Survey offices and mapping contractors need to photograph farms, quarries and pipelines far from any runway. Multirotors come home too soon for such work, and ordinary fixed-wing drones need a strip. They want a fixed-wing survey drone that takes off and lands vertically, bought from a dealer's catalogue with spares. Two people bring it in an estate car, rig it on site with hand tools and fly several sorties a day. They can carry fuel, but have no mains supply.

It works outdoors from 0 to 40 °C, on dusty ground or wet grass, and must survive a short drizzle. One control must stop every powered blade whatever the flight computer does, and a hand on it must be safe from the blades.

Price matters: it should sit in the middle of its class. The maker is a small plastics and light-metal workshop. It has no room or skilled labour for laying up carbon and glass, and cannot spread the cost of hardened steel tools over this volume.

| Need | Target or limit |
|---|---|
| Yearly volume | 100 |
| Payload, camera included | 4.5 kg |
| Mass with camera, without fuel and other payload | 20.5 kg |
| Span | at most 4.0 m |
| Longest piece when packed | at most 1.8 m |
| Cruise | 25 m/s for 2.5 hours |
| Hover in each flight | 2 minutes in all |
| Manoeuvre load | 3.8 g |
| Level touchdown without lasting bend | 1.5 m/s |
| Supply voltage | at most 60 V DC |
| Stop control to nearest blade | at least 250 mm |
| Rigging | 20 minutes |
| Camera to be carried | 620 g, body 100 x 74 mm, four M3 at 80 x 48 mm, looking down |

## Design

**Two flights in one machine**

I start with the heaviest case. If I allow 22.4 kg for the machine with its camera, 2 kg of fuel and the rest of the payload, it leaves the ground at about 28 kg, or 275 N. In hover something must hold all of that. In cruise, with an assumed glide ratio of 11, the drag is only 25 N. At 25 m/s and 60% propeller efficiency that takes about 1.0 kW at the shaft.

Two and a half hours of it from batteries would need some 3 kWh, about 15 kg of cells. A small two-stroke at 0.65 kg/kWh needs 1.7 kg of petrol. So cruise is on petrol and hover is electric. Tilting the lift rotors forward for cruise would save a propeller, but it would put the long flight back on the battery and add tilting bearings. I keep four fixed lift rotors and one engine.

The engine goes behind the pod, where its oil and exhaust stay clear of the camera. The tail must then straddle the propeller, so it stands on two booms, and the same booms carry the rotors. An inverted V joins their ends. Separate rotor arms would add a second set of joints to the wing.

**Fitting the rotors round the wing**

The rotors stand 960 mm apart across and 870 mm fore and aft, with 20-inch propellers. The rear disc clears the trailing edge by about 31 mm. A 22-inch propeller would leave 6 mm. An 18-inch one would need about 11% more ideal power for the same thrust, and would cut the hover by a tenth.

Each motor gives 103 N at full thrust, so four give 412 N, 1.5 times the heaviest weight. The payload hangs 130 mm ahead of the rotors' centre, and with it I put the centre of gravity about 25 mm ahead of that centre. Each front rotor then carries 275 x 460/870/2 = 73 N. If the peak torque of 2.9 N m belongs to full thrust, that takes 2.05 N m. A motor 33 mm high, of 380 g, has a continuous rating of 1.9, which is 8% too little. It may bear this for a short hover, but one that burns out drops the whole machine. At the rear it would be only 4% inside its rating, and the balance is my guess. All four are therefore of a type 37 mm high, rated for 2.3 N m. At the same torque per gram each weighs 460 g, which adds 0.3 kg in all and leaves the front pair about 10% in hand.

Two six-cell packs in series give 44.4 V, 50.4 V when charged. At the heaviest weight I estimate 150 A, so 8 of their 10 Ah last 3.2 minutes. Each further sortie takes charged spare packs, which go in under a hatch held by four screws.

**A wing that comes apart**

Span is about 3.6 m with an area near 0.85 m², which asks for a lift coefficient of 0.84 at 25 m/s and full weight. Splitting the wing at its centre would make each half 1.8 m long, with no slack for packing. I put the joints 245 mm out, at the ends of fixed roots on the pod. A panel with its winglet and root pin is then under 1.6 m.

At 3.8 g I take 400 N on each panel, 655 mm outside the joint. At the boom rib, 235 mm out, the spar sees 400 x 0.42 = 168 N m. A 22 x 1.5 mm tube has a section modulus of 464 mm³, so the stress is 362 MPa if the skins help with nothing. That needs 7075-T6, which yields near 500 MPa. Inboard, a bought 24.9 mm carbon joiner slides through reamed sleeves. At the pod's hangers it bends with 400 x 0.87 = 348 N m, about 390 MPa before the sleeve takes its share.

Twist matters as much. One rear rotor alone turns the wing with 103 x 0.445 = 46 N m. An 8 mm pin 106 mm ahead of the joiner takes this as 432 N, and the closed skins carry it at about 3 MPa of shear.

Each boom is one 38 x 1 mm tube of 6061, 1,171 mm long. Where the front post passes through, it bends with 103 x 0.363 = 37 N m, about 62 MPa across the drilled section. Two posts and M6 screws draw it and its pylon against seats on the boom rib.

**What this workshop can make**

Without lay-up, I need stiffness from shape and from cheap sheet. The pod is five shells of 1.5 mm sheet, formed in one-sided tools and split at the widest line, with 3° of draft. They are polycarbonate, but the belly is PET, because petrol crazes polycarbonate. The wing skins are 1 mm polycarbonate bonded to routed foam, which keeps the upper skin from wrinkling. They meet at the leading edge over a formed liner.

Frames, floors and bulkheads are laser-cut plywood, slotted together so that they set each other. Sculpted pieces such as motor pods, tail panels, ribs and wing roots are sintered PA12. At 100 a year, injection tools for so many shapes would not pay. Sintering also lets me hollow them, provided the powder has a way out. Tubes are sawn from drawn stock, and the wing's sleeves are reamed where a joint must slide. The tank is rotationally moulded polyethylene.

**Standing on the ground**

Two arches of 6 mm 7075 plate taper from 60 mm wide under the pod to 14 mm at the foot, following the bending. They hold the belly 203 mm up and the 17-inch pusher 84 mm clear of the ground. A 1.5 m/s touchdown puts 0.5 x 28 x 1.5² = 32 J into them. The rear arch stands on 12 mm of plywood. The front one stands on a 6 mm floor with a 6 mm doubler, which carries its fore-and-aft moment to the wing frame.

**Controls, current and petrol**

An aileron is 657 x 48 mm. At 25 m/s, with a hinge coefficient of 0.3, it needs about 0.2 N m. Its servo is rated at 1.5 and peaks at 2.4, and arm and horn are equally long, so the surface gets the same torque. The smaller ruddervators use the same servo. The engine peaks at 3.5 N m, and at 8,000 rpm its rated 3.2 N m is 2.7 kW against the 1 kW of cruise.

Lift current passes a 175 A fuse and a contactor to two copper bars, then a 100 A fuse for each side. Plus and minus run together, and the compasses sit in the wing tips, 1.2 m out from the booms. Where leads cross a field joint, one half of each connector hangs on slack leads and is mated by hand, so no connector carries flight load. The stop button is under the nose. One contact drops the contactor and the other the spark.

The tank lies near the centre of gravity, between two closed bulkheads, in a drained bay. The hoses leave through a grommet, and the feed runs to a filter on the firewall. The engine hangs on four rubber isolators. The camera stands on gel mounts on a belly panel that comes down on four screws.

**Building and opening it**

The plywood goes together first, then the belly, arches and tank. The pod's back, the wing roots and their hangers are bonded on the bench round the two sleeves. This centre section is held by four M5 screws and four hatch screws, so it lifts off for the tank. Each wing panel is closed round its ribs, spar and cores before its aileron goes on. In the field the panels slide on, then booms and tail follow. With the winglets and propellers left on, that is fourteen screws.

**Against the brief**

- Volume of 100 a year: not shown. It needs no hardened tools, but the hours and sintering time for two machines a week have to be worked out.
- Payload of 4.5 kg: not yet met. The thrust ratio is 1.5 and the front motors run about 10% inside their continuous rating, but whatever is carried besides the camera must share its plate, which the camera nearly fills. A mount for the other 3.9 kg must be drawn before release.
- Mass of 20.5 kg: missed. Pod 3.1, wing 5.8, booms 1.8, tail 1.0, arches 0.9, lift drives 2.5, engine 2.0, avionics 2.1 and batteries 3.2 add up to 22.4 kg. This is the price of sheet, nylon and aluminium. Before release 1.9 kg must come out, or the buyer must accept the heavier machine. I have to work out how far the wing, the heaviest group, can be thinned and still bear its proof load, and what the other groups can give. The model doesn't have this change yet.
- Span: met, 3.6 m against 4.0 m. Longest packed piece: met, under 1.6 m against 1.8 m.
- Cruise: to be tested; 2.1 kg of petrol should give about 3 hours.
- Hover: to be tested; I expect about 3 minutes.
- 3.8 g: to be tested. The first wing must be proof-loaded in bending and in rotor twist, because I trust the lower skins and nose liners least.
- Touchdown: to be tested. I expect the arches to stand 2 m/s, but there the arch screws would reach an estimated 4.7 kN and yield at 5.1.
- Voltage: met, 50.4 V against 60 V. Stop control: met, about 285 mm from the nearest lift blade's circle, where 250 mm is asked. That it stops every blade without the flight computer is to be tested.
- Rigging time, heat, dust and drizzle: to be tested.
- Several sorties without mains: open. Each full flight takes two charged lift packs and a fresh avionics pack, which lasts 3.7 hours. I have to settle how many spares go along, or add a field charger.
- Camera: met, on its own four-screw pattern of M3 at 80 x 48 mm, looking down through the belly panel's window.
- Price: not costed. Parts, labour and the dealer's spares must be priced and set against the middle of the class before release.

design.py (build123d, millimetres) builds the pieces and their assembly, and ends with product, the parts list, where each made piece names the folder of its shop programs. Its other words: bodies: what moves as one, the first standing still; joins: how the copies of a body hold; joints: a tree, each at 0 in the pose drawn; loops: pins that close a linkage; cables: drawn only; order: each copy with the way it comes from, and how far; show: about six seconds of the product at work; carries: the load of its use; yearly: how many are made in a year; spec: the ratings, loads, sizes and flows of such a product; drives: what moves each axis; tools: tool points with their payload; balances: it walks, flies, swims or balances. Part 1 of 4:

FILE: design.py
"""VTOL fixed-wing survey drone: four lift rotors on twin booms, a petrol pusher and an inverted V-tail.

x runs along the span, y aft and z up; y = 0 is the middle of the rotor pattern. "Right" is +x.
"""
import functools
import math
from bisect import bisect
from itertools import accumulate

from build123d import *

BOND = 0.2  # glue line round formed skins and printed seats
SEAM = 0.25  # each cover stands back this far from its seam
LIP = 0.09  # half the glue line between an upper and a lower skin
PLY, THIN_PLY, THICK_PLY = 6, 4, 12

# Pod. Its own frame lies on the parting plane of its shells.
POD_Z = 300
POD_NOSE, POD_END = -786, 310
POD_ROWS = [  # y, half width, height above and depth below the parting
    (POD_NOSE, 0, 0, 0), (-756, 41, 33, 30), (-690, 76, 62, 54), (-610, 100, 84, 73), (-520, 114, 100, 86),
    (-420, 120, 111, 94), (-290, 119, 118, 97), (-130, 110, 122, 97), (20, 103, 120, 97), (160, 97, 109, 97), (POD_END, 89, 88, 97)]
POD_FULLNESS = {1: 2.4, -1: 3.0}  # above and below; 2 would be an ellipse
POD_DRAFT = 3
POD_WALL = 1.5
NOSE_SEAM = -690
HATCH_SEAM, BACK_SEAM, COWL_SEAM = -382, -205, 160  # between the battery hatch, avionics hatch, back and cowl
HATCH_RAKE = 50  # the nose seam leans forward over the top

# Wing. A panel's frame has its origin at the root's leading edge and its chord plane at z = 0.
ROOT_AT = (245, -141, 391)
DIHEDRAL, INCIDENCE = 1.0, 3.4
PANEL_SPAN, ROOT_CHORD, TIP_CHORD, TIP_SWEEP = 1455, 285, 195, 129
WING_SLOPES = (0.18, 0.10)  # upper and lower face toward the trailing edge; 15% thick
CREST, EDGE = 0.3, 0.6  # the thickest place as a share of the chord; half the trailing edge
WING_STRAIGHT = 0.62  # the faces are flat behind this share of the chord
WING_WALL = 1.0
STUB_ROWS = [  # x, leading edge, upper and lower slope
    (0, 0, 0.18, 0.1), (-50, -6, 0.177, 0.1), (-105, -18, 0.171, 0.11), (-160, -36, 0.163, 0.135), (-220, -53, 0.156, 0.16)]
LOCK_AT = [(0, 0.18), (PANEL_SPAN, 0.18), (0, 0.8)]  # the latches: x and share of the chord
WINGLET_ROWS = [  # x, z, bank, leading edge, chord
    (0, 0, 0, 0, 195), (28, 0, 2, 3, 193), (57, 4, 18, 9, 188), (82, 18, 46, 20, 179), (94, 41, 74, 45, 154),
    (96, 65, 88, 79, 119), (96, 87, 90, 114, 82), (96, 100, 90, 146, 46)]

# Booms and motor pods. A boom's frame lies on its axis.
BOOM_X, BOOM_Z, BOOM_D, BOOM_WALL = 480, 352, 38, 1
ROTOR_Y = 435
NECK = 140  # from a motor's axis to the end of its pod
NACELLE_ROWS = [  # y, half width, bottom, widest line, top, fullness
    (0, 48, -20, 7, 25, 3.2), (28, 45, -20, 6, 25, 3.1), (56, 35, -20, 4, 23, 2.8), (84, 25, -21, 1, 22, 2.3), (112, 22, -21, 0, 21, 2), (NECK, 21, -21, 0, 21, 2)]
NACELLE_NOSE = [(-62, 5, 4, 8, 11, 2), (-59, 15, -2, 8, 16, 2.2), (-52, 27, -9, 8, 20, 2.5), (-40, 38, -15, 8, 23, 2.8), (-22, 46, -19, 7, 25, 3.1)]
REAR_KEEL = (-38, -38, -35, -25, -21, -21)  # the rear pod's bottom: its controller lies under the tube
MOTOR_Z, MOTOR_D, MOTOR_HIGH = 22.5, 78, 37
LIFT_BLADE = [  # radius, chord, twist, thickness: 20 x 6.5 inch
    (10, 22, 0, 7), (30, 27, 15, 6), (55, 41, 22, 5), (85, 48, 17, 4.5), (125, 45, 12, 4), (170, 37, 9, 3), (215, 27, 7, 2.2), (244, 17, 6, 1.6), (254, 7, 6, 1)]
LIFT_HUB = (32, 10)
ROTOR_ANGLES = (117, -27, 84, -42)  # front right, rear right, front left, rear left

# Tail
TAIL_SLOPE, TAIL_LEAD, TAIL_CHORD, APEX_RADIUS = 35, 848, 170, 70
TAIL_SLOPES, TAIL_STRAIGHT = (0.14, 0.14), 0.66
TAIL_PANEL, TAIL_ROOT = 371, 85
TAIL_JOINT, TAIL_END = 830, 1045

# Engine and arches
PUSHER_Y = 448
PUSHER_BLADE = [(12, 26, 0, 13), (38, 30, 32, 11), (65, 37, 39, 8), (105, 38, 27, 6), (150, 30, 19, 4.5), (195, 19, 15, 3), (216, 9, 14, 1.5)]  # 17 x 13 inch
PUSHER_HUB = (42, 18)
CYLINDER_Y, SILENCER_X = 385, 42
ARCH_THICK = 6
FRONT_ARCH = dict(y=HATCH_SEAM, top=203, flat=43, radius=170, angle=78, knee=14)  # knee: its width at the end of the bend
REAR_ARCH = dict(y=268, top=191, flat=52, radius=160, angle=65, knee=17)
ANTENNA_Y = (-303, -20)

# Inside the pod
FRAME_Y = dict(nose=NOSE_SEAM + PLY / 2, arch=HATCH_SEAM, wing=BACK_SEAM, fuel=-54, tank=COWL_SEAM - 1, firewall=POD_END - PLY / 2)
FORMER_Y = dict(front=FRAME_Y["wing"] + PLY, middle=FRAME_Y["fuel"], rear=FRAME_Y["tank"] - PLY)  # of the centre section, which unbolts and lifts off the tank
BULKHEAD_TOP, CENTRE_BOLTS, TEE_HOLE = 48, [(-50, 80), (50, 80)], 6.6
LONGERON_WIDE = 14
MAIN_FLOOR, BATTERY_FLOOR = -73, -42  # undersides
REAR_FLOOR = MAIN_FLOOR - THICK_PLY  # in the tank frame, the main floor's tab lies on the rear floor's
MAIN_HALF, CAMERA_HALF, REAR_HALF, BATTERY_HALF = 60, 68, 46, 67.5
MAIN_CORNER = (MAIN_HALF, FRONT_ARCH["y"] - 26, 15)  # x, y and radius at the main floor's front end
TAB, REAR_TAB = 40, 70
HANGER_X, HANGER_LOW, HANGER_TAB = 30, 62, (76, 94)
PATCH_Y, PATCH_Z = -162, 83  # the satellite antenna looks up through the back
LUG_Y = dict(hatch=(-620, -410), avionics=(-360, -227), back=(-160, 110), cowl=(185, 282))
LUG_WIDE, LUG_THICK, LUG_FOOT, LUG_HIGH, LUG_HOLE, LUG_LEAN = 12, 1.5, 13, 14, 8.5, 6.5
LUG_SCREW, LUG_SCREW_HOLE, LUG_INSET = 7, 2.3, POD_WALL + 0.35
NOSE_SCREWS = [(x, z) for x in (-50, 50) for z in (-22, 22)]
LEG_BLOCK, LEG_BOLTS = (64, 32, 24), [(x, y) for x in (-25, 25) for y in (-8, 8)]
FRONT_BLOCK_HIGH = LEG_BLOCK[2] - PLY  # it stands under the floor's doubler
ARCH_BOLTS = [(x, y) for x in (-15, 15) for y in (-8, 8)]  # well inside the block's ends, over which the arch bends
LEG_WINDOW, LEG_ROUND = (18, 22, 7), 5
SEAL = 1  # rubber washers under the hatch screws and antennas
LEG_HOLE, HATCH_HOLE, ANTENNA_HOLE, CLINCH_HOLE = 5.5, 3.4, 6.5, 4.2
ARCH_WIDE = (60, 14)  # under the pod and at the foot: the width follows the bending moment
CAMERA_Y, CAMERA_DAMPERS = -130, [(x, y) for x in (-46, 46) for y in (-44, 44)]
CAMERA_SCREWS, CAMERA_PLATE_SIZE = [(x, y) for x in (-40, 40) for y in (-24, 24)], (106, 102)
PANEL_SIZE, PANEL_FACE, PANEL_BOLTS, PANEL_GRIP = (114, 140), -98, [(x, y) for x in (-30, 30) for y in (-62, 62)], 8
CAMERA_FOOT, CAMERA_DAMPER = -67, 15
SWITCH_Y, SWITCH_Z, SWITCH_WELL = -707, -38, (86, 26, 10)  # under the chin, ahead of the rotors
SWITCH_X = {"Ignition switch": (-35, 6), "Master switch": (-13, 16), "Stop button": (13, 16), "Arming button": (35, 6)}  # and the thread of each bush
STATIC_AT, DRAIN_Y, DRAIN_D = (-640, -18), (-40, 140, 215), 8  # y and z of the static ports; the drains also air the tank and engine bays
DAMPER_HIGH, TRAY_DAMPER_Y = 10, (-335, -252)
TRAY_Y = sum(TRAY_DAMPER_Y) / 2
TRAY_TOP = PLY / 2 + DAMPER_HIGH + THIN_PLY
BOARD_X, BOARD_SIZE, BOARD_THICK, BOARD_ROUND, BOARD_SPACER = -57, (72, 150), 1.6, 3, 10
BOARD_MIDDLE, BOARD_HOLES = 20, [*[(x, y) for x in (-31, 31) for y in (-50, 50)], (0, 90)]
BOARD_PLUGS = {  # the middle of each socket
    "pack": (-12, -47), "camera": (14, -48), "autopilot power": (29.5, -26), "autopilot": (29.5, 3), "ignition switch": (-17, 29), "stop": (-3, 29), "contactor": (11, 29),
    "right wing": (15.5, 48), "compass": (0, 48), "left wing": (-15.5, 48), "throttle": (-29.5, 33), "ignition": (-29.5, 18)}
BUS_Y, BUS_X, BUS_PITCH, BUS_BAR, BUS_FIXING = -284, 23.5, 14, (42, 21, 5), -10  # plus on the left, minus on the right
BUS_BLOCK, BUS_MIDDLE, BUS_SEAT, BUS_CHANNEL, BUS_COVER = (94, 78, 24.5), 15, 8.5, 13.2, 2
BUS_SCREW_Y = dict(cover=16, floor=42)
CONTACTOR_Y, CONTACTOR_HIGH, CONTACTOR_SCREWS, SENSOR_Y, SENSOR_HIGH = -340, 25, (-26, 26), -330, 31
PACK, PACK_Y, PACK_STRAPS = (66, 168, 60), -525, (-45, 45)
PACK_X = BATTERY_HALF - PACK[0] / 2
SMALL_PACK, SMALL_PACK_Y = (74, 37, 66), -634
HOLDER_Y, HOLDER_X, HOLDER_HIGH, HOLDER_WALL = -411, 54, 60, 2.5
PACK_PLUG, PACK_PLUG_LONG, PACK_PIN = (16, 35), 14, 9
FUSE, FUSE_PITCH, FUSE_SEAT = (41, 12, 1), 30, 9  # the blade of a MIDI bolt-down fuse
STRAP_WIDE, STRAP_THICK = 20, 1.2
TANK, TANK_ROUND, TANK_WALL, BUNG_D, BUNG_Y = (148, 205, 122), 25, 3, 25, 10
TANK_Y = (FRAME_Y["fuel"] + FRAME_Y["tank"]) / 2  # the two bulkheads stop it fore and aft
LEAD_HOLE, HOSE_HOLE, FEED_HOLE, AERIAL_HOLE = (-80, 26), (0, 80), (56, 66), 106  # x and z in the bulkheads and the middle former
FILTER_AT, FILLER_AT, VENT_AT, SPARK_AT, IGNITION_Z = (30, 68), (-28, -62), (28, -62), (70, -38), -18  # x and z on the firewall
GROMMETS = [VENT_AT, (0, VENT_AT[1])]  # vent hose, engine sensors
GROMMET, SPARK_GROMMET, LEAD_GROMMET, FEED_GROMMET = (5.5, 10), (5.5, 15), (10, 14), (15, 20)  # bore and hole; a plug cap passes the bare hole
SCOOP_VANE = [(113, -16), (110, 2), (93, 24), (77, 46)]  # x, and y from the firewall
SCOOP_HIGH, SCOOP_WALL, SCOOP_SCREWS = 56, 1.5, [(72, -16), (72, 16)]
GASKET, WEDGE_WASHER = 1, 1.8
ISOLATORS, ISOLATOR_HIGH = [(x, z) for x in (-50, 50) for z in (-45, 45)], 15
ENGINE_BOLTS, ENGINE_PLATE = [(x, z) for x in (-32, 32) for z in (-22, 22)], 4
ENGINE_Y = POD_END + ISOLATOR_HIGH + ENGINE_PLATE
THROTTLE_AT, THROTTLE_LINK = (-15, 350, 62), 100
PUSHER_BOLTS, PUSHER_WASHER, PILOT = 29, 4, 10  # four M5 on this circle round the pilot

# Inside the wing
SPAR_D, SPAR_WALL, SPAR_SHARE, SPAR_Z = 22, 1.5, 0.28, 4.5
JOINER_AT, JOINER_D = (-10, 391), 25  # y and z
SOCKET_D, SOCKET_END, SOCKET_PLUG = 27, 520, 12
BUFFER = 4  # foam at each end of the joiner, squeezed by a quarter, takes up the tolerance of its length
JOINER_HALF = SOCKET_END - SOCKET_PLUG - 0.75 * BUFFER
ROOT_PIN, ROOT_POWER, ROOT_SIGNAL = (-116, 393), (23, 385), (48, 385)  # y and z
PIN_SLEEVE, PIN_BORE, SLEEVE_WALL = 10, (8.05, 24), 1.5  # the sleeves' bores are reamed
CABLE_WINDOW = (33, 85, 46, 15)  # y, z, length and height in the pod's back
END_RIB, BOOM_RIB, BOOM_STATION = 16, 26, BOOM_X - ROOT_AT[0]
LINER_DEEP, LINER_WALL = 15, 0.8
CORE_ROUND, CORE_WEB, CHANNEL_ROUND, CHANNEL_DROP = 6, 4, 10, 16.5  # the channels' corners have their centres this far under the outer face, which leaves 5 mm of foam
WINGLET_PINS, COMPASS_Y = (20, 122), 88  # behind the tip's leading edge
COMPASS = (26, 10, 11)
LOCK, LOCK_PITCH = (31, 9, 2), 19
BOOM_SCREWS = {"front": (-72, 23.5, 61.5), "rear": (82, 21, 41.5)}  # y, the seat on the pylon, the top of the sleeve
POST_D, POST_HEAD, POST_FOOT, POST_TOP = 10, 16, -15, 37
SEAT_D, SLEEVE_D, FLANGE_D = 22, 13, 18
BOOM_PLUG_Z = 12.5
POWER_PLUG, SIGNAL_PLUG, PLUG_LONG = (13, 27), 14, 9  # a socket is twice as long as a plug's body
PLUG_ROOM, PLUG_ROOM_Y = (18, 52, 5), 32  # one half of each pair hangs on its leads, is mated by hand and lies free in this opening

# Control surfaces and their servos
HINGE_CHORD, HINGE_D, HINGE_BUSH, COVE, COVE_LIP = 48, 6, 7, 11, 4.5
WEDGE = sum(WING_SLOPES) / 2
AILERON_X, AILERON_SPAN = 1100, 657
BRACKET, HINGE_EYE, HORN_THICK, HINGE_GAP, HORN_PIN_Y = 6, 10.5, 3, 0.8, 22
ARM, LINK = 22, 56  # arm and horn are as long as each other, so a surface follows its servo one to one
SERVO, SERVO_OFFSET, SERVO_HOLES = (15, 35.5, 32.5), 8.25, 43
LID_Z, LID_THICK, LID_SIZE, LID_MIDDLE = -10.5, 1.5, (56, 60), 18
LID_SCREWS = [(x, y) for x in (-17, 17) for y in (-7.5, 43.5)]
TAIL_SPARS, TAIL_SPIGOT = {"front": (16, 8), "rear": (97, 10)}, 55  # y, diameter
TAIL_CABLE_Y, TAIL_WALL, TUBE_WALL = 58, 1, 1

# Inside the motor pods and tail booms
SOCKET_START, DECK = 88, (MOTOR_Z - 4, MOTOR_Z)
MOTOR_BOLTS, PROP_BOLTS, PROP_WASHER = 32, 20, 3  # bolt circles: four M4 in the base, two M4 in the bell
MOTOR_PLATE, MOTOR_BOSS, PHASE_R, PHASE_D = (44, 58, 3), 40, 33.5, 4.5
MOTOR_ROUND, MOTOR_BORE, MOTOR_HOLE = 9, 18, 4.5
MOTOR_SEAT = MOTOR_PLATE[2] + MOTOR_Z - DECK[0]
REAR_PLATE, REAR_PLATE_SCREWS = (52, 92, 3), [(x, y) for x in (-20, 20) for y in (-38, 38)]
COVER, COVER_AT, COVER_WINDOW = (52, 108, 2), dict(front=(0, 26, -19.5), rear=(0, 0, -37.5)), (45, 84, 14)
COVER_SCREWS, CONTROLLER_SCREWS = [(x, y) for x in (-8, 8) for y in (-47, 47)], (-24, 24)
CLOCK_PIN, CLOCK_Y, SIDE_HOLE = (2, 6), 112, (12, 66)  # pins set the thrust lines and the tail's lock screws; diameter and y of the leads' way out of the tube
BOOM_GROMMET = (9, SIDE_HOLE[0])  # bore and hole
COUPLING_RING, COUPLING_IN, COUPLING_OUT, COUPLING_D, TAIL_LOCK = 6, 30, 45, 30, 39.5
BUSH_D, BUSH_HOLE = 33, 4.4


def sin(degrees):
    return math.sin(math.radians(degrees))


def cos(degrees):
    return math.cos(math.radians(degrees))


def tan(degrees):
    return math.tan(math.radians(degrees))


def at(origin, z_dir=(0, 0, 1), x_dir=None):
    """The place with this origin and these axes."""
    return Plane(origin, x_dir=x_dir, z_dir=z_dir).location


def mirrored(place):
    """The place on the left that answers to one on the right."""
    p = Plane(place)
    return at((-p.origin.X, p.origin.Y, p.origin.Z), (-p.z_dir.X, p.z_dir.Y, p.z_dir.Z), (p.x_dir.X, -p.x_dir.Y, -p.x_dir.Z))


def flipped(place):
    """The same for a piece that is turned over to serve on the left."""
    return mirrored(place) * Rot(0, 180, 0)


def both(*places):
    """These places on the right, then on the left."""
    return [*places, *map(mirrored, places)]


def spot(place, *point):
    return (place * Pos(*point)).position


def way(place, *direction):
    return spot(place, *direction) - place.position


POD = Pos(0, 0, POD_Z)
WING = Pos(ROOT_AT) * Rot(0, -DIHEDRAL, 0) * Rot(-INCIDENCE, 0, 0)
BOOM = Pos(BOOM_X, 0, BOOM_Z)
TAIL = Pos(BOOM_X, TAIL_LEAD, BOOM_Z) * Rot(0, TAIL_SLOPE, 0)  # x runs down the panel to the boom's axis
APEX_ARM = BOOM_X / cos(TAIL_SLOPE) - APEX_RADIUS * tan(TAIL_SLOPE) - TAIL_ROOT - TAIL_PANEL


# ---------------------------------------------------------------- outer shapes

def fair(rows, x):
    """The values at x of the natural cubic splines through rows (x, value, ...)."""
    steps = [b[0] - a[0] for a, b in zip(rows, rows[1:])]
    k = min(max(bisect([r[0] for r in rows], x) - 1, 0), len(steps) - 1)
    t, values = (x - rows[k][0]) / steps[k], []
    for column in list(zip(*rows))[1:]:
        rates = [(b - a) / h for a, b, h in zip(column, column[1:], steps)]
        bends = [0.0] * len(rows)
        for _ in range(20):
            for i in range(1, len(steps)):
                bends[i] = (6 * (rates[i] - rates[i - 1]) - steps[i - 1] * bends[i - 1] - steps[i] * bends[i + 1]) / (2 * (steps[i - 1] + steps[i]))
        values.append((1 - t) * column[k] + t * column[k + 1] - steps[k] ** 2 / 6 * t * (1 - t) * ((2 - t) * bends[k] + (1 + t) * bends[k + 1]))
    return values


def bow(y, half, high, fullness, draft=0.0):
    """Half an outline across y, from +x over the crown to -x; high is negative for the lower half."""
    lean = tan(draft) * abs(high)
    turns = [k * math.pi / 400 for k in range(401)]
    rise = [math.sin(t) ** (2 / fullness) if 0 < k < 400 else 0 for k, t in enumerate(turns)]
    fine = [Vector((half - lean * r) * math.copysign(abs(math.cos(t)) ** (2 / fullness), math.cos(t)), y, high * r) for t, r in zip(turns, rise)]
    run = [0, *accumulate((b - a).length for a, b in zip(fine, fine[1:]))]
    spots = [(bisect(run, s := run[-1] * k / 12) - 1, s) for k in range(1, 12)]
    points = [fine[0], *(fine[i] + (fine[i + 1] - fine[i]) * ((s - run[i]) / (run[i + 1] - run[i])) for i, s in spots), fine[-1]]
    ends = [Vector(-lean, 0, sense * high).normalized() * (run[-1] / 12) for sense in (1, -1)]
    return Edge.make_spline(points, ends, parameters=list(range(13)), scale=False)


@functools.cache
def pod_sizes(y, inset=0.0):
    """Half width, height and depth of the pod at y, inset from its outer face."""
    rows = [(math.sqrt(r[0] - POD_NOSE), *r[1:]) for r in POD_ROWS]
    here, next_ = (fair(rows, math.sqrt(v - POD_NOSE)) for v in (y, y + 0.1))
    return [a - inset * math.hypot(1, (b - a) / 0.1) for a, b in zip(here, next_)]


@functools.cache
def pod_bow(y, side, inset=0.0):
    half, up, down = pod_sizes(y, inset)
    return bow(y, half, up if side > 0 else -down, POD_FULLNESS[side], POD_DRAFT)


def pod_stations(y0, y1):
    """Sections from y0 to y1, closer together toward the nose."""
    a, b = ((y - POD_NOSE) ** 0.7 for y in (y0, y1))
    count = max(round((b - a) / 3.5), 8)
    return [y0, *(POD_NOSE + (a + (b - a) * k / count) ** (1 / 0.7) for k in range(1, count)), y1]


def pod_body(y0, y1, inset=0.0):
    return Solid.make_loft([Wire([pod_bow(y, 1, inset), pod_bow(y, -1, inset)]) for y in pod_stations(y0, y1)])


def pod_skin(y0, y1, side):
    """The upper (1) or lower (-1) wall of the pod from y0 to y1."""
    bows = [(pod_bow(y, side), pod_bow(y, side, POD_WALL)) for y in pod_stations(y0, y1)]
    return Solid.make_loft([Wire([a, Edge.make_line(a @ 1, b @ 1), b, Edge.make_line(b @ 0, a @ 0)]) for a, b in bows])


@functools.cache
def pod_point(y, inset, x=None, z=None):
    """The point on the right of the upper shell that has this x, or of either shell that has this z."""
    edge, low, high = pod_bow(y, -1 if z is not None and z < 0 else 1, inset), 0.0, 0.5
    for _ in range(16):
        point = edge @ ((low + high) / 2)
        low, high = ((low + high) / 2, high) if (abs(point.Z) < abs(z) if x is None else point.X > x) else (low, (low + high) / 2)
    return point


def pod_side(y, z):
    """A place on the pod's right side; its z is the outward normal."""
    here = pod_point(y, 0.0, z=z)
    aft, up = pod_point(y + 1, 0.0, z=z) - here, pod_point(y, 0.0, z=z + 1) - here
    return at(here, aft.cross(up), aft)


def pod_top(y, inset=0.0):
    """A place on the pod's spine; its z is the outward normal."""
    high = pod_sizes(y, inset)[1]
    return at((0, y, high), (0, high - pod_sizes(y + 1, inset)[1], 1), (1, 0, 0))


def foil_height(y, chord, slope, straight=WING_STRAIGHT):
    """One face of an aerofoil: an elliptic nose, a parabola from the crest, and a flat run to the edge."""
    s, crest = y / chord, slope * (1 - (straight + CREST) / 2)
    if s < CREST:
        share = crest * math.sqrt(max(1 - (1 - s / CREST) ** 2, 0))
    elif s < straight:
        share = crest - slope * (s - CREST) ** 2 / (2 * (straight - CREST))
    else:
        share = slope * (1 - s)
    return share * chord + EDGE * min(s / straight, 1)


def foil_edge(x, lead, chord, slope, side, inset=0.0, cut=0.0, straight=WING_STRAIGHT):
    """That face as a curve across x, inset, from the leading edge to cut ahead of the trailing edge."""
    end, points = chord - cut, [Vector(x, lead + inset, 0)]
    for k in range(1, 14):
        y = end * (k / 14) ** 2
        z = foil_height(y, chord, slope, straight)
        rise = (foil_height(y + 0.01, chord, slope, straight) - z) / 0.01
        points.append(Vector(x, lead + y + inset * rise / math.hypot(1, rise), side * (z - inset / math.hypot(1, rise))))
    points.append(Vector(x, lead + end, side * (foil_height(end, chord, slope, straight) - inset * math.hypot(1, slope))))
    return Edge.make_spline(points, [Vector(0, 0, points[1].Z), Vector(0, 1, -side * slope) * (end / 7)], parameters=list(range(15)), scale=False)


def foil(x, lead, chord, slopes=WING_SLOPES, inset=0.0, cut=0.0, straight=WING_STRAIGHT):
    upper, lower = (foil_edge(x, lead, chord, slope, side, inset, cut, straight) for slope, side in zip(slopes, (1, -1)))
    return Wire([upper, Edge.make_line(upper @ 1, lower @ 1), lower])


def wing_lead(x):
    return TIP_SWEEP * x / PANEL_SPAN


def wing_chord(x):
    return ROOT_CHORD + (TIP_CHORD - ROOT_CHORD) * x / PANEL_SPAN


def wing_body(x0, x1, inset=0.0, cut=0.0, slopes=WING_SLOPES):
    return Solid.make_loft([foil(x, wing_lead(x), wing_chord(x), slopes, inset, cut) for x in (x0, x1)], ruled=True)


def stub_body(inset=0.0, cut=0.0):
    """The wing inboard of the field joint: its nose and underside flare into the pod."""
    return Solid.make_loft([Pos(0, 0, -x * tan(DIHEDRAL)) * foil(x, lead, ROOT_CHORD - lead, slopes, inset, cut) for x, lead, *slopes in STUB_ROWS])


def winglet_body(rows, wall=0.0):
    """It thins as it banks. With a wall, the room inside it."""
    sections = []
    for x, z, bank, lead, chord in rows:
        short = chord - 18 * wall
        slopes = [(s * (1 - 0.3 * bank / 90) * chord - 2 * wall) / short for s in WING_SLOPES]
        sections.append(Pos(x, 0, z) * Rot(0, -bank, 0) * foil(0, lead + 3 * wall, short, slopes))
    return Solid.make_loft(sections)


def tail_face(x, inset=0.0, cut=0.0):
    return Face(foil(x, 0, TAIL_CHORD, TAIL_SLOPES, inset, cut, TAIL_STRAIGHT))


def nacelle_body(rows, inset=0.0):
    return Solid.make_loft([Pos(0, 0, mid) * Wire([bow(y, half - inset, top - mid - inset, n), bow(y, half - inset, bottom - mid + inset, n)])
                            for y, half, bottom, mid, top, n in rows])


def blade(rows, hand):
    """A propeller blade along x. It pushes toward +z when it turns about z with the sign of hand."""
    wires = []
    for radius, chord, twist, thick in rows:
        slope = thick / chord / (1 - (WING_STRAIGHT + CREST) / 2) / 2
        section = foil(0, -0.45 * chord, chord, (slope * 1.15, slope * 0.75))
        wires.append(Pos(radius, 0, 0) * Rot(-twist, 0, 0) * section)
    solid = Solid.make_loft(wires)
    return solid.mirror(Plane.XZ) if hand > 0 else solid


def arch_line(top, flat, radius, angle, **_):
    """Along the middle of an arch's right half: end of the flat, middle and end of the arc, foot."""
    z = top - ARCH_THICK / 2
    arc = [(flat + radius * sin(a), z - radius * (1 - cos(a))) for a in (0, angle / 2, angle)]
    return [*arc, (arc[2][0] + (arc[2][1] - 5) / tan(angle), 5)]


# ---------------------------------------------------------------- features

def cut(*solids):
    for solid in solids:
        add(solid, mode=Mode.SUBTRACT)


def box(x0, x1, y0, y1, z0, z1):
    return Solid.make_box(x1 - x0, y1 - y0, z1 - z0, Plane((x0, y0, z0)))


def post(d, z0, z1, x=0.0, y=0.0):
    return Solid.make_cylinder(d / 2, z1 - z0, Plane((x, y, z0)))


def rounded(wide, long, radius, x=0.0, y=0.0):
    with BuildSketch() as sketch:
        with Locations((x, y)):
            RectangleRounded(wide, long, radius)
    return sketch.face()


def pad(wide, long, radius, z0, z1, x=0.0, y=0.0):
    return Solid.extrude(Pos(0, 0, z0) * rounded(wide, long, radius, x, y), (0, 0, z1 - z0))


def outline(*corners):
    """A face through corners (x, y) or (x, y, radius), listed anticlockwise."""
    with BuildSketch() as sketch:
        Polygon(*[c[:2] for c in corners], align=None)
        for x, y, radius in (c for c in corners if len(c) == 3):
            fillet(sketch.vertices().sort_by_distance((x, y, 0))[0], radius)
    return sketch.face()


def turned(*profile):
    """A piece turned about z from its profile of (radius, z)."""
    with BuildPart() as piece:
        revolve(Plane.XZ * outline(*profile), Axis.Z)
    return piece.part


def tube(d, wall, length):
    with BuildPart() as piece:
        with BuildSketch():
            Circle(d / 2)
            Circle(d / 2 - wall, mode=Mode.SUBTRACT)
        extrude(amount=length)
    return piece.part


def plate(face, thick):
    with BuildPart() as piece:
        extrude(face, thick, dir=(0, 0, 1))
    return piece.part


def left_hand(right):
    with BuildPart() as piece:
        add(right)
        mirror(about=Plane.YZ, mode=Mode.REPLACE)
    return piece.part


ACROSS = at((0, 0, 0), (0, -1, 0), (1, 0, 0))  # a sketch's x and y become x and z; its z points forward
ALONG = at((0, 0, 0), (1, 0, 0), (0, 1, 0))  # a sketch's x and y become y and z; its z points right
AFT = at((0, 0, 0), (0, 1, 0), (1, 0, 0))
DOWN = Rot(0, 180, 0)


def circle_of(diameter, count, start=0.0):
    return [(diameter / 2 * cos(start + 360 * k / count), diameter / 2 * sin(start + 360 * k / count)) for k in range(count)]


# ---------------------------------------------------------------- pod shells

BELLY_WINDOWS = [(LEG_BLOCK[0] + 0.8, LEG_BLOCK[1] + 0.8, LEG_ROUND + 0.4, a["y"]) for a in (FRONT_ARCH, REAR_ARCH)] + [(PANEL_SIZE[0] + 0.8, PANEL_SIZE[1] + 0.8, 14.4, CAMERA_Y)]
STATIC_PORTS, STATIC_HOLE = both(pod_side(*STATIC_AT)), 4.2
HATCH_START = NOSE_SEAM - 56
RAKE = Pos(0, NOSE_SEAM, 0) * Rot(HATCH_RAKE, 0, 0)  # the hatch lies on the +y side of this place


def lug_place(y):
    """A hatch lug stands on the longeron with its upright along the wall."""
    high = PLY / 2 + LUG_HOLE
    here, next_ = (pod_point(v, LUG_INSET, z=high) for v in (y, y + 1))
    return at((here.X, y, PLY / 2), x_dir=(next_.X - here.X, 1, 0)) * Pos(0, -LUG_HOLE * tan(LUG_LEAN), 0)


LUG_AXIS = Pos(0, LUG_HOLE * tan(LUG_LEAN), LUG_HOLE) * Rot(90 - LUG_LEAN, 0, 0)  # on the upright's outer face, z outward


def hatch_screws(name):
    return both(*[lug_place(y) * LUG_AXIS * Pos(0, 0, LUG_INSET) for y in LUG_Y[name]])


def hatch_holes(name):
    return [Pos(0, 0, -LIP) * place * post(HATCH_HOLE, -4, 2) for place in hatch_screws(name)]


def make_belly():
    with BuildPart() as belly:
        add(pod_skin(NOSE_SEAM + SEAM, POD_END, -1))
        cut(*[pad(wide, long, radius, -110, -60, 0, y) for wide, long, radius, y in BELLY_WINDOWS])
        cut(*[post(DRAIN_D, -110, -60, 0, y) for y in DRAIN_Y], *[place * post(STATIC_HOLE, -4, 2) for place in STATIC_PORTS])
    return belly.part


def make_hatch():
    with BuildPart() as hatch:
        add(pod_skin(HATCH_START, HATCH_SEAM - SEAM, 1))
        split(bisect_by=Plane(RAKE * Pos(0, SEAM, 0) * AFT))
        cut(*hatch_holes("hatch"))
    return hatch.part


def make_avionics_hatch():
    with BuildPart() as hatch:
        add(pod_skin(HATCH_SEAM + SEAM, BACK_SEAM - SEAM, 1))
        cut(*hatch_holes("avionics"), pod_top(ANTENNA_Y[0]) * post(ANTENNA_HOLE, -4, 2))
    return hatch.part


def back_windows():
    """For the sleeves of the joiner and the root pins, and for the wing's cables."""
    y, z, long, high = CABLE_WINDOW
    return [ALONG * disc(SOCKET_D + 1, JOINER_AT[0], JOINER_AT[1] - POD_Z), ALONG * disc(PIN_SLEEVE + 4, ROOT_PIN[0], ROOT_PIN[1] - POD_Z), ALONG * rounded(long, high, 7, y, z)]


def make_back():
    with BuildPart() as back:
        add(pod_skin(BACK_SEAM + SEAM, COWL_SEAM - SEAM, 1))
        for window in back_windows():
            extrude(window, 120, both=True, mode=Mode.SUBTRACT)
        cut(*hatch_holes("back"), pod_top(ANTENNA_Y[1]) * post(ANTENNA_HOLE, -4, 2))
    return back.part


def make_cowl():
    with BuildPart() as cowl:
        add(pod_skin(COWL_SEAM + SEAM, POD_END, 1))
        cut(*hatch_holes("cowl"))
    return cowl.part


def make_nose_cap():
    ledge, wall, (wide, long, radius) = POD_WALL + 2 * BOND, 3.3, SWITCH_WELL
    with BuildPart() as room:
        add(pod_body(POD_NOSE + 12, NOSE_SEAM - 2.5, wall))
        cut(box(-70, 70, SWITCH_Y - long / 2 - 2.5, NOSE_SEAM, -70, SWITCH_Z + 3))
    with BuildPart() as cap:
        add(pod_body(POD_NOSE + 0.5, NOSE_SEAM))
        cut(RAKE * box(-100, 100, -SEAM, 100, -1, 100) - pod_body(HATCH_START - 10, NOSE_SEAM + 4, ledge))  # the hatch's front rests here
        cut(room.part, Pos(0, NOSE_SEAM + 1, 0) * ACROSS * pad(84, 70, 30, 0, 5, 0, 3))
        cut(pad(wide, long, radius, -70, SWITCH_Z, 0, SWITCH_Y), *[post(d + 0.4, SWITCH_Z, SWITCH_Z + 4, x, SWITCH_Y) for x, d in SWITCH_X.values()])
        with BuildSketch(Plane(Pos(0, NOSE_SEAM, 0) * ACROSS)):
            with Locations(*NOSE_SCREWS):
                Circle(4)
        extrude(amount=10)
        cut(*[Pos(0, NOSE_SEAM, 0) * ACROSS * post(2.3, 0, 10, x, z) for x, z in NOSE_SCREWS])
        cut(Pos(0, POD_NOSE, 0) * AFT * post(7.2, -1, 16))
    return cap.part


PITOT_PROFILE = [(1.25, -27), (2.2, -27), (3.5, -22), (3.5, -2), (5, -2), (5, 0), (3.5, 0), (3.5, 13), (2.4, 14), (2.4, 21.5), (2.15, 22), (1.6, 22), (1.6, -5), (1.25, -5.2)]


def make_pitot_probe():
    return turned(*PITOT_PROFILE)


def make_belly_panel():
    """It carries the camera, and comes down with it on four screws."""
    (wide, long), floor, foot = PANEL_SIZE, MAIN_FLOOR - PANEL_FACE, CAMERA_FOOT - PANEL_FACE
    with BuildPart() as panel:
        extrude(rounded(wide, long, 14), 10)
        cut(pad(wide - 4, long - 4, 12, 3, 10))
        add(post(70, 0, 5))
        for (x, y), (u, v) in zip(PANEL_BOLTS, CAMERA_DAMPERS):
            web = at((x, y, 0), x_dir=(u - x, v - y, 0)) * box(0, math.dist((x, y), (u, v)), -1.5, 1.5, 0, floor - 1)
            add([post(14, 0, floor, x, y), post(11, 0, foot, u, v), web])
            cut(post(10.4, 0, floor - PANEL_GRIP, x, y), post(5.5, 0, floor, x, y), post(4, foot - 8, foot, u, v))  # M5 screw; M3 heat-set insert
        with Locations((0, 0, 5)):
            CounterBoreHole(29, 32.2, 2)  # seat of the window
    return panel.part


# ---------------------------------------------------------------- pod frames and floors, drawn flat

def longeron_edge(y):
    return pod_sizes(y, POD_WALL + 1.6 * BOND)[0]


def pod_section(y):
    """The outline of a plywood frame at y, inside the shells."""
    gap = BOND / 4 if y < HATCH_SEAM else 0.75 * BOND  # in the tapering nose, one edge only meets the shell
    half, up, down = map(min, zip(*(pod_sizes(y + side * PLY / 2, POD_WALL + gap) for side in (1, -1))))
    return Face(ACROSS.inverse() * Wire([bow(0, half, up + LIP, POD_FULLNESS[1], POD_DRAFT), bow(0, half, -down - LIP, POD_FULLNESS[-1], POD_DRAFT)]))


def frame_blank(name):
    """A frame's outline with the notches for the longerons."""
    notch = min(longeron_edge(FRAME_Y[name] + side * PLY / 2) for side in (1, -1)) - LONGERON_WIDE - 0.1
    with BuildSketch() as blank:
        add(pod_section(FRAME_Y[name]))
        with Locations((notch + 15, 0), (-notch - 15, 0)):
            Rectangle(30, PLY + BOND, mode=Mode.SUBTRACT)
    return blank.face()


def opening(half, bottom, top, low_radius, top_radius):
    return outline((-half, bottom, low_radius), (half, bottom, low_radius), (half, top, top_radius), (-half, top, top_radius))


def slot(x0, x1, y0, y1):
    """The slot for a tab of these sizes."""
    play = BOND / 2
    return outline((x0 - play, y0 - play), (x1 + play, y0 - play), (x1 + play, y1 + play), (x0 - play, y1 + play))


def disc(d, x=0.0, y=0.0):
    return Face(Wire.make_circle(d / 2, Plane((x, y, 0))))


def flat_piece(blank, thick, *cutouts):
    with BuildPart() as piece:
        with BuildSketch():
            add(blank)
            cut(*cutouts)
        extrude(amount=thick, dir=(0, 0, 1))
    return piece.part


HANGER_SLOTS = [(x - PLY / 2, x + PLY / 2, *HANGER_TAB) for x in (-HANGER_X, HANGER_X)]
SHELF_Z = THROTTLE_AT[2] + LID_Z
SHELF_X = THROTTLE_AT[0] + LID_MIDDLE
SHELF_SLOT = (SHELF_X - 10, SHELF_X + 10, SHELF_Z, SHELF_Z + PLY)
REAR_SLOT = (-REAR_TAB / 2, REAR_TAB / 2, REAR_FLOOR, REAR_FLOOR + THICK_PLY)
THROTTLE_WINDOW = (14, 18, 5, THROTTLE_AT[0] - 5, THROTTLE_AT[2] - ARM)


def make_nose_frame():
    return flat_piece(frame_blank("nose"), PLY, rounded(80, 34, 14, 0, -9), slot(-TAB / 2, TAB / 2, BATTERY_FLOOR, BATTERY_FLOOR + PLY),
                      *[disc(3.2, x, z) for x, z in NOSE_SCREWS])


def make_arch_frame():
    """It stands on the main floor right over the front arch."""
    top = MAIN_FLOOR + PLY
    return flat_piece(frame_blank("arch"), PLY, opening(95, BATTERY_FLOOR, 88, 12, 80), slot(-MAIN_HALF, MAIN_HALF, -110, top),
                      slot(-LEG_BLOCK[0] / 2 - 1, LEG_BLOCK[0] / 2 + 1, -110, top + 2))


def make_wing_frame():
    return flat_piece(frame_blank("wing"), PLY, opening(90, MAIN_FLOOR, 66, 28, 50), *[disc(5.5, *p) for p in CENTRE_BOLTS], disc(20, 0, 88))


def make_fuel_bulkhead():
    """It stops the tank, and shuts its bay off from the electrics."""
    return flat_piece(frame_blank("fuel"), PLY, slot(-130, 130, BULKHEAD_TOP, 130), slot(-CAMERA_HALF, CAMERA_HALF, MAIN_FLOOR, MAIN_FLOOR + PLY), disc(LEAD_GROMMET[1], *LEAD_HOLE))


def make_tank_frame():
    return flat_piece(frame_blank("tank"), PLY, slot(*SHELF_SLOT), slot(*REAR_SLOT), slot(-TAB / 2, TAB / 2, MAIN_FLOOR, MAIN_FLOOR + PLY),
                      *[disc(5.5, *p) for p in CENTRE_BOLTS], disc(FEED_GROMMET[1], *HOSE_HOLE), disc(LEAD_GROMMET[1], *LEAD_HOLE))


def end_former(name, opening_):
    """It takes the hangers' tabs, and is bolted to the frame beside it."""
    return flat_piece(pod_section(FORMER_Y[name]), PLY, slot(-130, 130, -110, HANGER_LOW), *[slot(*s) for s in HANGER_SLOTS], *[disc(TEE_HOLE, *p) for p in CENTRE_BOLTS], opening_)


def make_front_former():
    return end_former("front", disc(20, 0, 88))


def make_middle_former():
    """It closes the fuel bulkhead up to the back."""
    return flat_piece(pod_section(FORMER_Y["middle"]), PLY, slot(-130, 130, -110, BULKHEAD_TOP), *[slot(x0, x1, HANGER_LOW, 130) for x0, x1, *_ in HANGER_SLOTS],
                      *[disc(FEED_GROMMET[1], side * FEED_HOLE[0], FEED_HOLE[1]) for side in (1, -1)], disc(GROMMET[1], 0, AERIAL_HOLE))


def make_rear_former():
    return end_former("rear", opening(13, 0, HOSE_HOLE[1] + 13, 1, 12))


def make_firewall():
    return flat_piece(frame_blank("firewall"), PLY, slot(*SHELF_SLOT), slot(*REAR_SLOT), rounded(*THROTTLE_WINDOW),
                      *[disc(5.5, x, z) for x, z in ISOLATORS], disc(10.3, *FILTER_AT), disc(10.3, *FILLER_AT), *[disc(GROMMET[1], *p) for p in GROMMETS],
                      *[disc(d, side * x, z) for side in (1, -1) for d, (x, z) in ((SPARK_GROMMET[1], SPARK_AT), *[(3.2, p) for p in SCOOP_SCREWS])])


def tray_dampers():
    return [(side * (longeron_edge(y) - LONGERON_WIDE / 2 - 1), y) for side in (1, -1) for y in TRAY_DAMPER_Y]


def make_longeron():
    edge = [(longeron_edge(y), y) for y in pod_stations(NOSE_SEAM, POD_END)]
    inner = [(x - LONGERON_WIDE, y) for x, y in edge]
    with BuildSketch() as blank:
        with BuildLine():
            Spline(*edge)
            Line(edge[-1], inner[-1])
            Spline(*inner[::-1])
            Line(inner[0], edge[0])
        make_face()
    pilots = [spot(lug_place(y), 0, LUG_SCREW, 0) for ys in LUG_Y.values() for y in ys]
    return flat_piece(blank.face(), PLY, *[disc(3.2, x, y) for x, y in tray_dampers()[:2]], *[disc(1.6, p.X, p.Y) for p in pilots])


def make_hanger():
    """The pod hangs from the sleeves of the joiner and the root pins on two of these."""
    front, rear = FORMER_Y["front"] + PLY / 2, FORMER_Y["rear"] - PLY / 2
    ys = [rear + (front - rear) * k / 8 for k in range(9)]
    top = [(y, pod_point(y, POD_WALL + BOND, x=HANGER_X + PLY / 2).Z) for y in ys]
    low, high = HANGER_TAB
    with BuildSketch() as blank:
        with BuildLine():
            Polyline(top[-1], (front, high), (front - PLY, high), (front - PLY, low), (front, low), (front, HANGER_LOW),
                     (rear, HANGER_LOW), (rear, low), (rear + PLY, low), (rear + PLY, high), (rear, high), top[0])
            Spline(*top)
        make_face()
    return flat_piece(blank.face(), PLY, disc(SOCKET_D + BOND, JOINER_AT[0], JOINER_AT[1] - POD_Z), disc(PIN_SLEEVE + BOND, ROOT_PIN[0], ROOT_PIN[1] - POD_Z),
                      rounded(48, 18, 3, PATCH_Y, PATCH_Z + 9), rounded(70, 18, 8.5, 96, 84))


def floor_holes():
    """Through the main floor and its doubler: the front block's bolts, and pilots for the bus block and the contactor."""
    pilots = [*[(x, BUS_Y + BUS_SCREW_Y["floor"]) for x in (-BUS_X, BUS_X)], *[(x - BUS_X, CONTACTOR_Y) for x in CONTACTOR_SCREWS]]
    return [*[disc(LEG_HOLE, x, FRONT_ARCH["y"] + y) for x, y in LEG_BOLTS], *[disc(2.1, *p) for p in pilots]]


def make_main_floor():
    """Its shoulders set the wing frame and the fuel bulkhead."""
    wing, fuel, rear = FRAME_Y["wing"] + PLY / 2, FRAME_Y["fuel"] + PLY / 2, FRAME_Y["tank"] - PLY / 2
    right = [MAIN_CORNER, (MAIN_HALF, wing), (CAMERA_HALF, wing), (CAMERA_HALF, fuel), (TANK[0] / 2, fuel), (TANK[0] / 2, rear), (TAB / 2, rear), (TAB / 2, rear + PLY)]
    blank = outline(*right, *[(-c[0], *c[1:]) for c in right[::-1]])
    return flat_piece(blank, PLY, *floor_holes(), rounded(CAMERA_PLATE_SIZE[0] + 6, CAMERA_PLATE_SIZE[1] + 6, 8, 0, CAMERA_Y),
                      *[disc(TEE_HOLE, x, CAMERA_Y + y) for x, y in PANEL_BOLTS], *[rounded(88, 78, 18, 0, TANK_Y + y) for y in (-48, 48)])


def make_floor_doubler():
    """Bonded under the main floor, it carries the front arch's fore-and-aft moment to the wing frame"""
    right = [MAIN_CORNER, (MAIN_HALF, FRAME_Y["wing"] - PLY / 2)]
    return flat_piece(outline(*right, *[(-c[0], *c[1:]) for c in right[::-1]]), PLY, *floor_holes())


def tabbed(half, front, rear, tab):
    """A floor with a tab into the frame at each end."""
    right = [(tab, front - PLY), (tab, front), (half, front), (half, rear), (tab, rear), (tab, rear + PLY)]
    return outline(*right, *[(-x, y) for x, y in right[::-1]])


REAR_BAY = (FRAME_Y["tank"] + PLY / 2, POD_END - PLY)


def make_rear_floor():
    """It carries the rear arch between the tank frame and the firewall."""
    return flat_piece(tabbed(REAR_HALF, *REAR_BAY, REAR_TAB / 2), THICK_PLY, *[disc(LEG_HOLE, x, REAR_ARCH["y"] + y) for x, y in LEG_BOLTS])


def make_servo_shelf():
    y = THROTTLE_AT[1] - THROTTLE_LINK - SERVO_OFFSET
    return flat_piece(tabbed(36, *REAR_BAY, 10), PLY, rounded(42, 52, 2, 0, y), *[disc(1.6, v - LID_MIDDLE, y + u) for u, v in LID_SCREWS], disc(34, 0, 188))


def make_battery_floor():
    front, rear = NOSE_SEAM + PLY, FRAME_Y["arch"] + PLY / 2
    right = [(TAB / 2, NOSE_SEAM), (TAB / 2, front), (50, front), (BATTERY_HALF, front + 34), (BATTERY_HALF, rear)]
    strap = [rounded(STRAP_WIDE + 2, 5, 2, 0, SMALL_PACK_Y + side * (SMALL_PACK[1] / 2 + 1.5)) for side in (1, -1)]
    strap += [rounded(5, STRAP_WIDE + 4, 2, 0, PACK_Y + y) for y in PACK_STRAPS]
    return flat_piece(outline(*right, *[(-x, y) for x, y in right[::-1]]), PLY, *strap, *[rounded(30, 130, 14, x, PACK_Y) for x in (-34, 34)])


def make_avionics_tray():
    (x0, y0), (x1, y1) = tray_dampers()[:2]
    short, long, step = 59, BOARD_SIZE[1] / 2 + 1, BOARD_X + BOARD_SIZE[0] / 2 + 2
    ear = [(95, y0 - 7), (x0 + 6, y0 - 7, 4), (x1 + 6, y1 + 7, 4), (95, y1 + 7)]
    right = [(step, TRAY_Y - short), (95, TRAY_Y - short, 4), *ear, (95, TRAY_Y + short, 4), (step, TRAY_Y + short)]
    left = [(step, TRAY_Y + long, 4), (-95, TRAY_Y + long, 4), *[(-c[0], *c[1:]) for c in ear[::-1]], (-95, TRAY_Y - long, 4), (step, TRAY_Y - long, 4)]
    return flat_piece(outline(*right, *left), THIN_PLY, *[disc(3.4, x, y) for x, y in tray_dampers()],
                      *[disc(3.4, BOARD_X + x, TRAY_Y - BOARD_MIDDLE + y) for x, y in BOARD_HOLES], rounded(44, 116, 12, BOARD_X, TRAY_Y))


def make_hatch_lug():
    t, lean = LUG_THICK, LUG_LEAN
    tip = (LUG_HIGH * sin(lean), LUG_HIGH * cos(lean))
    section = outline((0, 0, 2 * t), (LUG_FOOT, 0), (LUG_FOOT, t), (t / cos(lean) + t * tan(lean), t, t), (tip[0] + t * cos(lean), tip[1] - t * sin(lean)), tip)
    with BuildPart() as lug:
        extrude(ALONG * section, LUG_WIDE / 2, both=True)
        cut(LUG_AXIS * post(CLINCH_HOLE, -3, 1), post(LUG_SCREW_HOLE, 0, t, 0, LUG_SCREW))
    return lug.part


# ---------------------------------------------------------------- landing gear

def make_leg_block(high=LEG_BLOCK[2]):
    with BuildPart() as block:
        extrude(rounded(*LEG_BLOCK[:2], LEG_ROUND), high)
        cut(pad(*LEG_WINDOW, 0, high))
        with Locations(*[(x, y, high) for x, y in LEG_BOLTS + ARCH_BOLTS]):
            Hole(2.5)  # M5
    return block.part


def make_front_leg_block():
    return make_leg_block(FRONT_BLOCK_HIGH)


def make_backing_plate():
    return flat_piece(rounded(LEG_BLOCK[0], LEG_BLOCK[1] + 2, 5), 2, *[disc(LEG_HOLE, x, y) for x, y in LEG_BOLTS])


def arch_stations(top, flat, radius, angle, knee, **_):
    """Along an arch's right half: the way from its middle, a place whose z runs along it, and its width."""
    (_, z), _, end, foot = arch_line(top, flat, radius, angle)
    bend = [(flat + radius * math.radians(a), Pos(flat, 0, z - radius) * Rot(0, a, 0) * Pos(0, 0, radius) * ALONG, knee + (ARCH_WIDE[0] - knee) * (1 - a / angle) ** 2)
            for a in (angle * k / 8 for k in range(9))]
    leg = math.dist(end, foot)
    return [(0, Pos(0, 0, z) * ALONG, ARCH_WIDE[0]), *bend, (bend[-1][0] + leg, bend[-1][1] * Pos(0, 0, leg), ARCH_WIDE[1])]


def arch(sizes):
    sections = [place * Wire.make_rect(wide, ARCH_THICK) for _, place, wide in arch_stations(**sizes)]
    with BuildPart() as piece:
        add([Solid.make_loft(run_) for run_ in (sections[:2], sections[1:-1], sections[-2:])])
        mirror(about=Plane.YZ)
        with Locations(*[(x, y, sizes["top"]) for x, y in ARCH_BOLTS]):
            Hole(LEG_HOLE / 2, ARCH_THICK + 1)
    return piece.part


def make_front_arch():
    return arch(FRONT_ARCH)


def make_rear_arch():
    return arch(REAR_ARCH)


def make_foot():
    with BuildPart() as foot:
        extrude(Plane.XZ * outline((-5, -5, 4.99), (5, -5, 4.99), (5, 14), (-5, 14)), 10, both=True)
        cut(box(-ARCH_THICK / 2 - 0.15, ARCH_THICK / 2 + 0.15, -8, 8, -0.1, 14))
    return foot.part


# ---------------------------------------------------------------- equipment in the pod

def make_camera_plate():
    return flat_piece(rounded(*CAMERA_PLATE_SIZE, 7), 2.5, disc(66), *[disc(3.4, x, y) for x, y in CAMERA_DAMPERS + CAMERA_SCREWS])


def make_power_board():
    return flat_piece(rounded(*BOARD_SIZE, BOARD_ROUND, 0, BOARD_MIDDLE), BOARD_THICK, *[disc(3.2, x, y) for x, y in BOARD_HOLES])

BAR_TOP, BAR_MIDDLE = BUS_SEAT + BUS_BAR[2], -3.5
BUS_TERMINALS = (-BUS_PITCH, 0, BUS_PITCH)  # a feed, the main lead, a feed
BRANCH_X = (-BUS_X - BUS_PITCH, -BUS_X + BUS_PITCH)  # the fuses of the left and the right wing


def make_bus_block():
    """Each lug lies in a channel of its own, which keeps it from turning; no lead crosses a bar."""
    (wide, long, high), half = BUS_BLOCK, BUS_CHANNEL / 2
    with BuildPart() as block:
        extrude(rounded(wide, long, 3, 0, BUS_MIDDLE), high)
        for x in (-BUS_X, BUS_X):
            cut(pad(BUS_BAR[0] + 0.4, BUS_BAR[1] + 0.4, 2, BUS_SEAT, high, x, BAR_MIDDLE), box(x - 5, x + 5, -long, 0, BAR_TOP, high))
            cut(*[box(x + u - half, x + u + half, 0, long, BAR_TOP, high) for u in BUS_TERMINALS[::2]], *[post(6, 1, BUS_SEAT, x + u) for u in BUS_TERMINALS])
            cut(*[post(2.3, 0, BUS_SEAT, x + u, BUS_FIXING) for u in BUS_TERMINALS[::2]], post(2.3, high - 10, high, x, BUS_SCREW_Y["cover"]))
            cut(post(3.2, 0, high, x, BUS_SCREW_Y["floor"]), pad(10, 28, 3, 4, high, x, BUS_SCREW_Y["floor"] - 5))
        for x in BRANCH_X:
            cut(box(x - half, x + half, 0, FUSE_PITCH - 6.5, BAR_TOP - 2, high), post(6, BAR_TOP - 8, BAR_TOP, x, FUSE_PITCH))  # M5 heat-set insert
    return block.part


def make_bus_cover():
    return flat_piece(rounded(*BUS_BLOCK[:2], 3, 0, BUS_MIDDLE), BUS_COVER, *[disc(3.2, x, BUS_SCREW_Y["cover"]) for x in (-BUS_X, BUS_X)])


def make_bus_bar():
    return flat_piece(rounded(*BUS_BAR[:2], 2, 0, BAR_MIDDLE), BUS_BAR[2], *[disc(5, x) for x in BUS_TERMINALS], *[disc(3.2, x, BUS_FIXING) for x in BUS_TERMINALS[::2]])


def power_pocket(z0, z1, shoulder=0.0, plug=POWER_PLUG):
    """The seat of a power plug or socket; with a shoulder, the window for its wires."""
    x, y = (size / 2 + 0.15 - shoulder for size in plug)
    return box(-x, x, -y, y, z0, z1)


HOLDER_SOCKETS = [at((side * HOLDER_X, 0, HOLDER_HIGH), (0, 0, -1), (side, 0, 0)) for side in (1, -1)]  # keyed opposite ways, so the front pins are plus and minus
FUSE_BOLTS = [(side * FUSE_PITCH / 2, -PACK_PIN) for side in (1, -1)]


def make_plug_holder():
    """The packs plug in from above; the fuse between the two sockets joins them in series."""
    wide, long = (size + 2 * HOLDER_WALL for size in PACK_PLUG)
    floor = HOLDER_HIGH - 2 * PACK_PLUG_LONG
    with BuildPart() as holder:
        extrude(rounded(2 * HOLDER_X + wide, long, 2), HOLDER_WALL)
        for side in (1, -1):
            add(pad(wide, long, 2, 0, HOLDER_HIGH, side * HOLDER_X))
        reach = HOLDER_X + PACK_PLUG[0] / 2
        cut(box(-reach, reach, -PACK_PLUG[1] / 2, long, HOLDER_WALL, floor - HOLDER_WALL), pad(2 * HOLDER_X - wide - 10, 14, 5, 0, HOLDER_WALL, 0, PACK_PIN))
        cut(*[place * power_pocket(0, deep, shoulder, PACK_PLUG) for place in HOLDER_SOCKETS for deep, shoulder in ((2 * PACK_PLUG_LONG, 0), (2 * PACK_PLUG_LONG + HOLDER_WALL + 1, 1.3))])
        for x, y in FUSE_BOLTS:
            add(post(12, 0, FUSE_SEAT, x, y))
            cut(post(6, 1, FUSE_SEAT, x, y))  # M5 heat-set insert
    return holder.part


def tank_body(inset=0.0):
    with BuildPart() as body:
        Box(*[size - 2 * inset for size in TANK])
        fillet(body.edges(), TANK_ROUND - inset)
    return body.part


def make_tank():
    with BuildPart() as tank:
        add(tank_body())
        cut(tank_body(TANK_WALL), post(BUNG_D, TANK[2] / 2 - 10, TANK[2] / 2 + 1, 0, BUNG_Y))
    return tank.part


def make_engine_plate():
    x, z = ISOLATORS[-1]
    return flat_piece(rounded(2 * x + 20, 2 * z + 20, 10), ENGINE_PLATE, *[disc(5.5, *p) for p in ISOLATORS + ENGINE_BOLTS], disc(40), rounded(*THROTTLE_WINDOW),
                      rounded(60, 14, 6.5, 0, -40), *[rounded(12, 44, 5.5, side * 48) for side in (1, -1)])


def scoop_plan(inset=0.0):
    vane = [(x - inset, y) for x, y in SCOOP_VANE]
    inner, side = ISOLATORS[-1][0] + 13, pod_sizes(POD_END + vane[0][1])[0] + 1.2
    with BuildSketch() as plan:
        with BuildLine():
            Spline(*vane)
            Polyline(vane[-1], (inner, vane[-1][1]), (inner, 0.5), (side, 0.5), (side, vane[0][1]), vane[0])
        make_face()
    return plan.face()


def make_air_scoop():
    """It turns the air from the pod's side onto a cylinder's fins"""
    half, x = SCOOP_HIGH / 2, SCOOP_SCREWS[0][0]
    with BuildPart() as scoop:
        extrude(scoop_plan(), half, both=True)
        extrude(scoop_plan(SCOOP_WALL + 0.3), half - SCOOP_WALL, both=True, mode=Mode.SUBTRACT)
        add(box(x - 8, x + 10, 0, 3, -half, half))
        for _, z in SCOOP_SCREWS:
            add(Pos(x, 0, z) * AFT * post(8, 0, 10))
            cut(Pos(x, 0, z) * AFT * post(2.3, 0, 10))
    return scoop.part


def clamp_washer(d, thick, holes, hole_d):
    with BuildPart() as washer:
        add(turned((0, 0), (d / 2, 0), (d / 2, thick - 1), (d / 2 - 1, thick), (0, thick)))
        with Locations((0, 0, thick)):
            Hole(PILOT / 2 + 0.05)
            with Locations(*holes):
                Hole(hole_d / 2)
    return washer.part


PUSHER_CLAMP = (PUSHER_HUB[0], PUSHER_WASHER, circle_of(PUSHER_BOLTS, 4, 45), 5.5)


def make_pusher_washer():
    return clamp_washer(*PUSHER_CLAMP)


# ---------------------------------------------------------------- wing

def root_axis(y, z):
    """A place on the field joint; its z runs inboard, the way a panel slides on."""
    return at((ROOT_AT[0], y, z), (-1, 0, 0), (0, 0, 1))


def spar_y(x):
    return wing_lead(x) + SPAR_SHARE * wing_chord(x)


def lock_place(x, chord_share):
    """The seat of a lock strap across the joint at x."""
    y = chord_share * wing_chord(x)
    slope = math.degrees(math.atan(WING_SLOPES[0])) if chord_share > WING_STRAIGHT else 0
    return Pos(x, wing_lead(x) + y, foil_height(y, wing_chord(x), WING_SLOPES[0])) * Rot(-slope, 0, 0) * Pos(0, 0, -LOCK[2])


def boom_axis(y, z=0.0):
    return BOOM * Pos(0, y, z)


IN_WING = WING.inverse()
SPAR = at((3, spar_y(3), SPAR_Z), (PANEL_SPAN, spar_y(PANEL_SPAN) - spar_y(0), 0), (0, 0, 1))
SPAR_LENGTH = PANEL_SPAN - 4
JOINER = IN_WING * root_axis(*JOINER_AT)
DROOP = (math.degrees(math.atan(WING_SLOPES[0])) - math.degrees(math.atan(WING_SLOPES[1]))) / 2  # of the trailing wedge's middle line
EDGE_SWEEP = math.degrees(math.atan((TIP_SWEEP + TIP_CHORD - ROOT_CHORD) / PANEL_SPAN))
AILERON_LINE = Pos(AILERON_X, wing_lead(AILERON_X) + wing_chord(AILERON_X) - HINGE_CHORD, HINGE_CHORD * tan(DROOP)) * Rot(0, 0, EDGE_SWEEP)
AILERON = AILERON_LINE * Rot(-DROOP, 0, 0)
LID = at((0, -SERVO_OFFSET, LID_Z), x_dir=(0, -1, 0))  # from the servo's axis
WING_LID = AILERON_LINE * Pos(0, -LINK, 0) * LID
TIP = Pos(PANEL_SPAN, TIP_SWEEP, 0)
RIB_INSET = WING_WALL + BOND / 2
LEAD_SWEEP = math.degrees(math.atan(TIP_SWEEP / PANEL_SPAN))
LINER = Pos(END_RIB + 2, wing_lead(END_RIB + 2), 0) * Rot(0, 0, LEAD_SWEEP) * Pos(0, LINER_DEEP, 0) * ACROSS  # x runs along the leading edge
LINER_LONG = (PANEL_SPAN - 2 * END_RIB - 4) / cos(LEAD_SWEEP)
LOCK_SEATS = [lock_place(*p) for p in LOCK_AT]
ROOT_LOCKS, TIP_LOCK = LOCK_SEATS[::2], LOCK_SEATS[1]
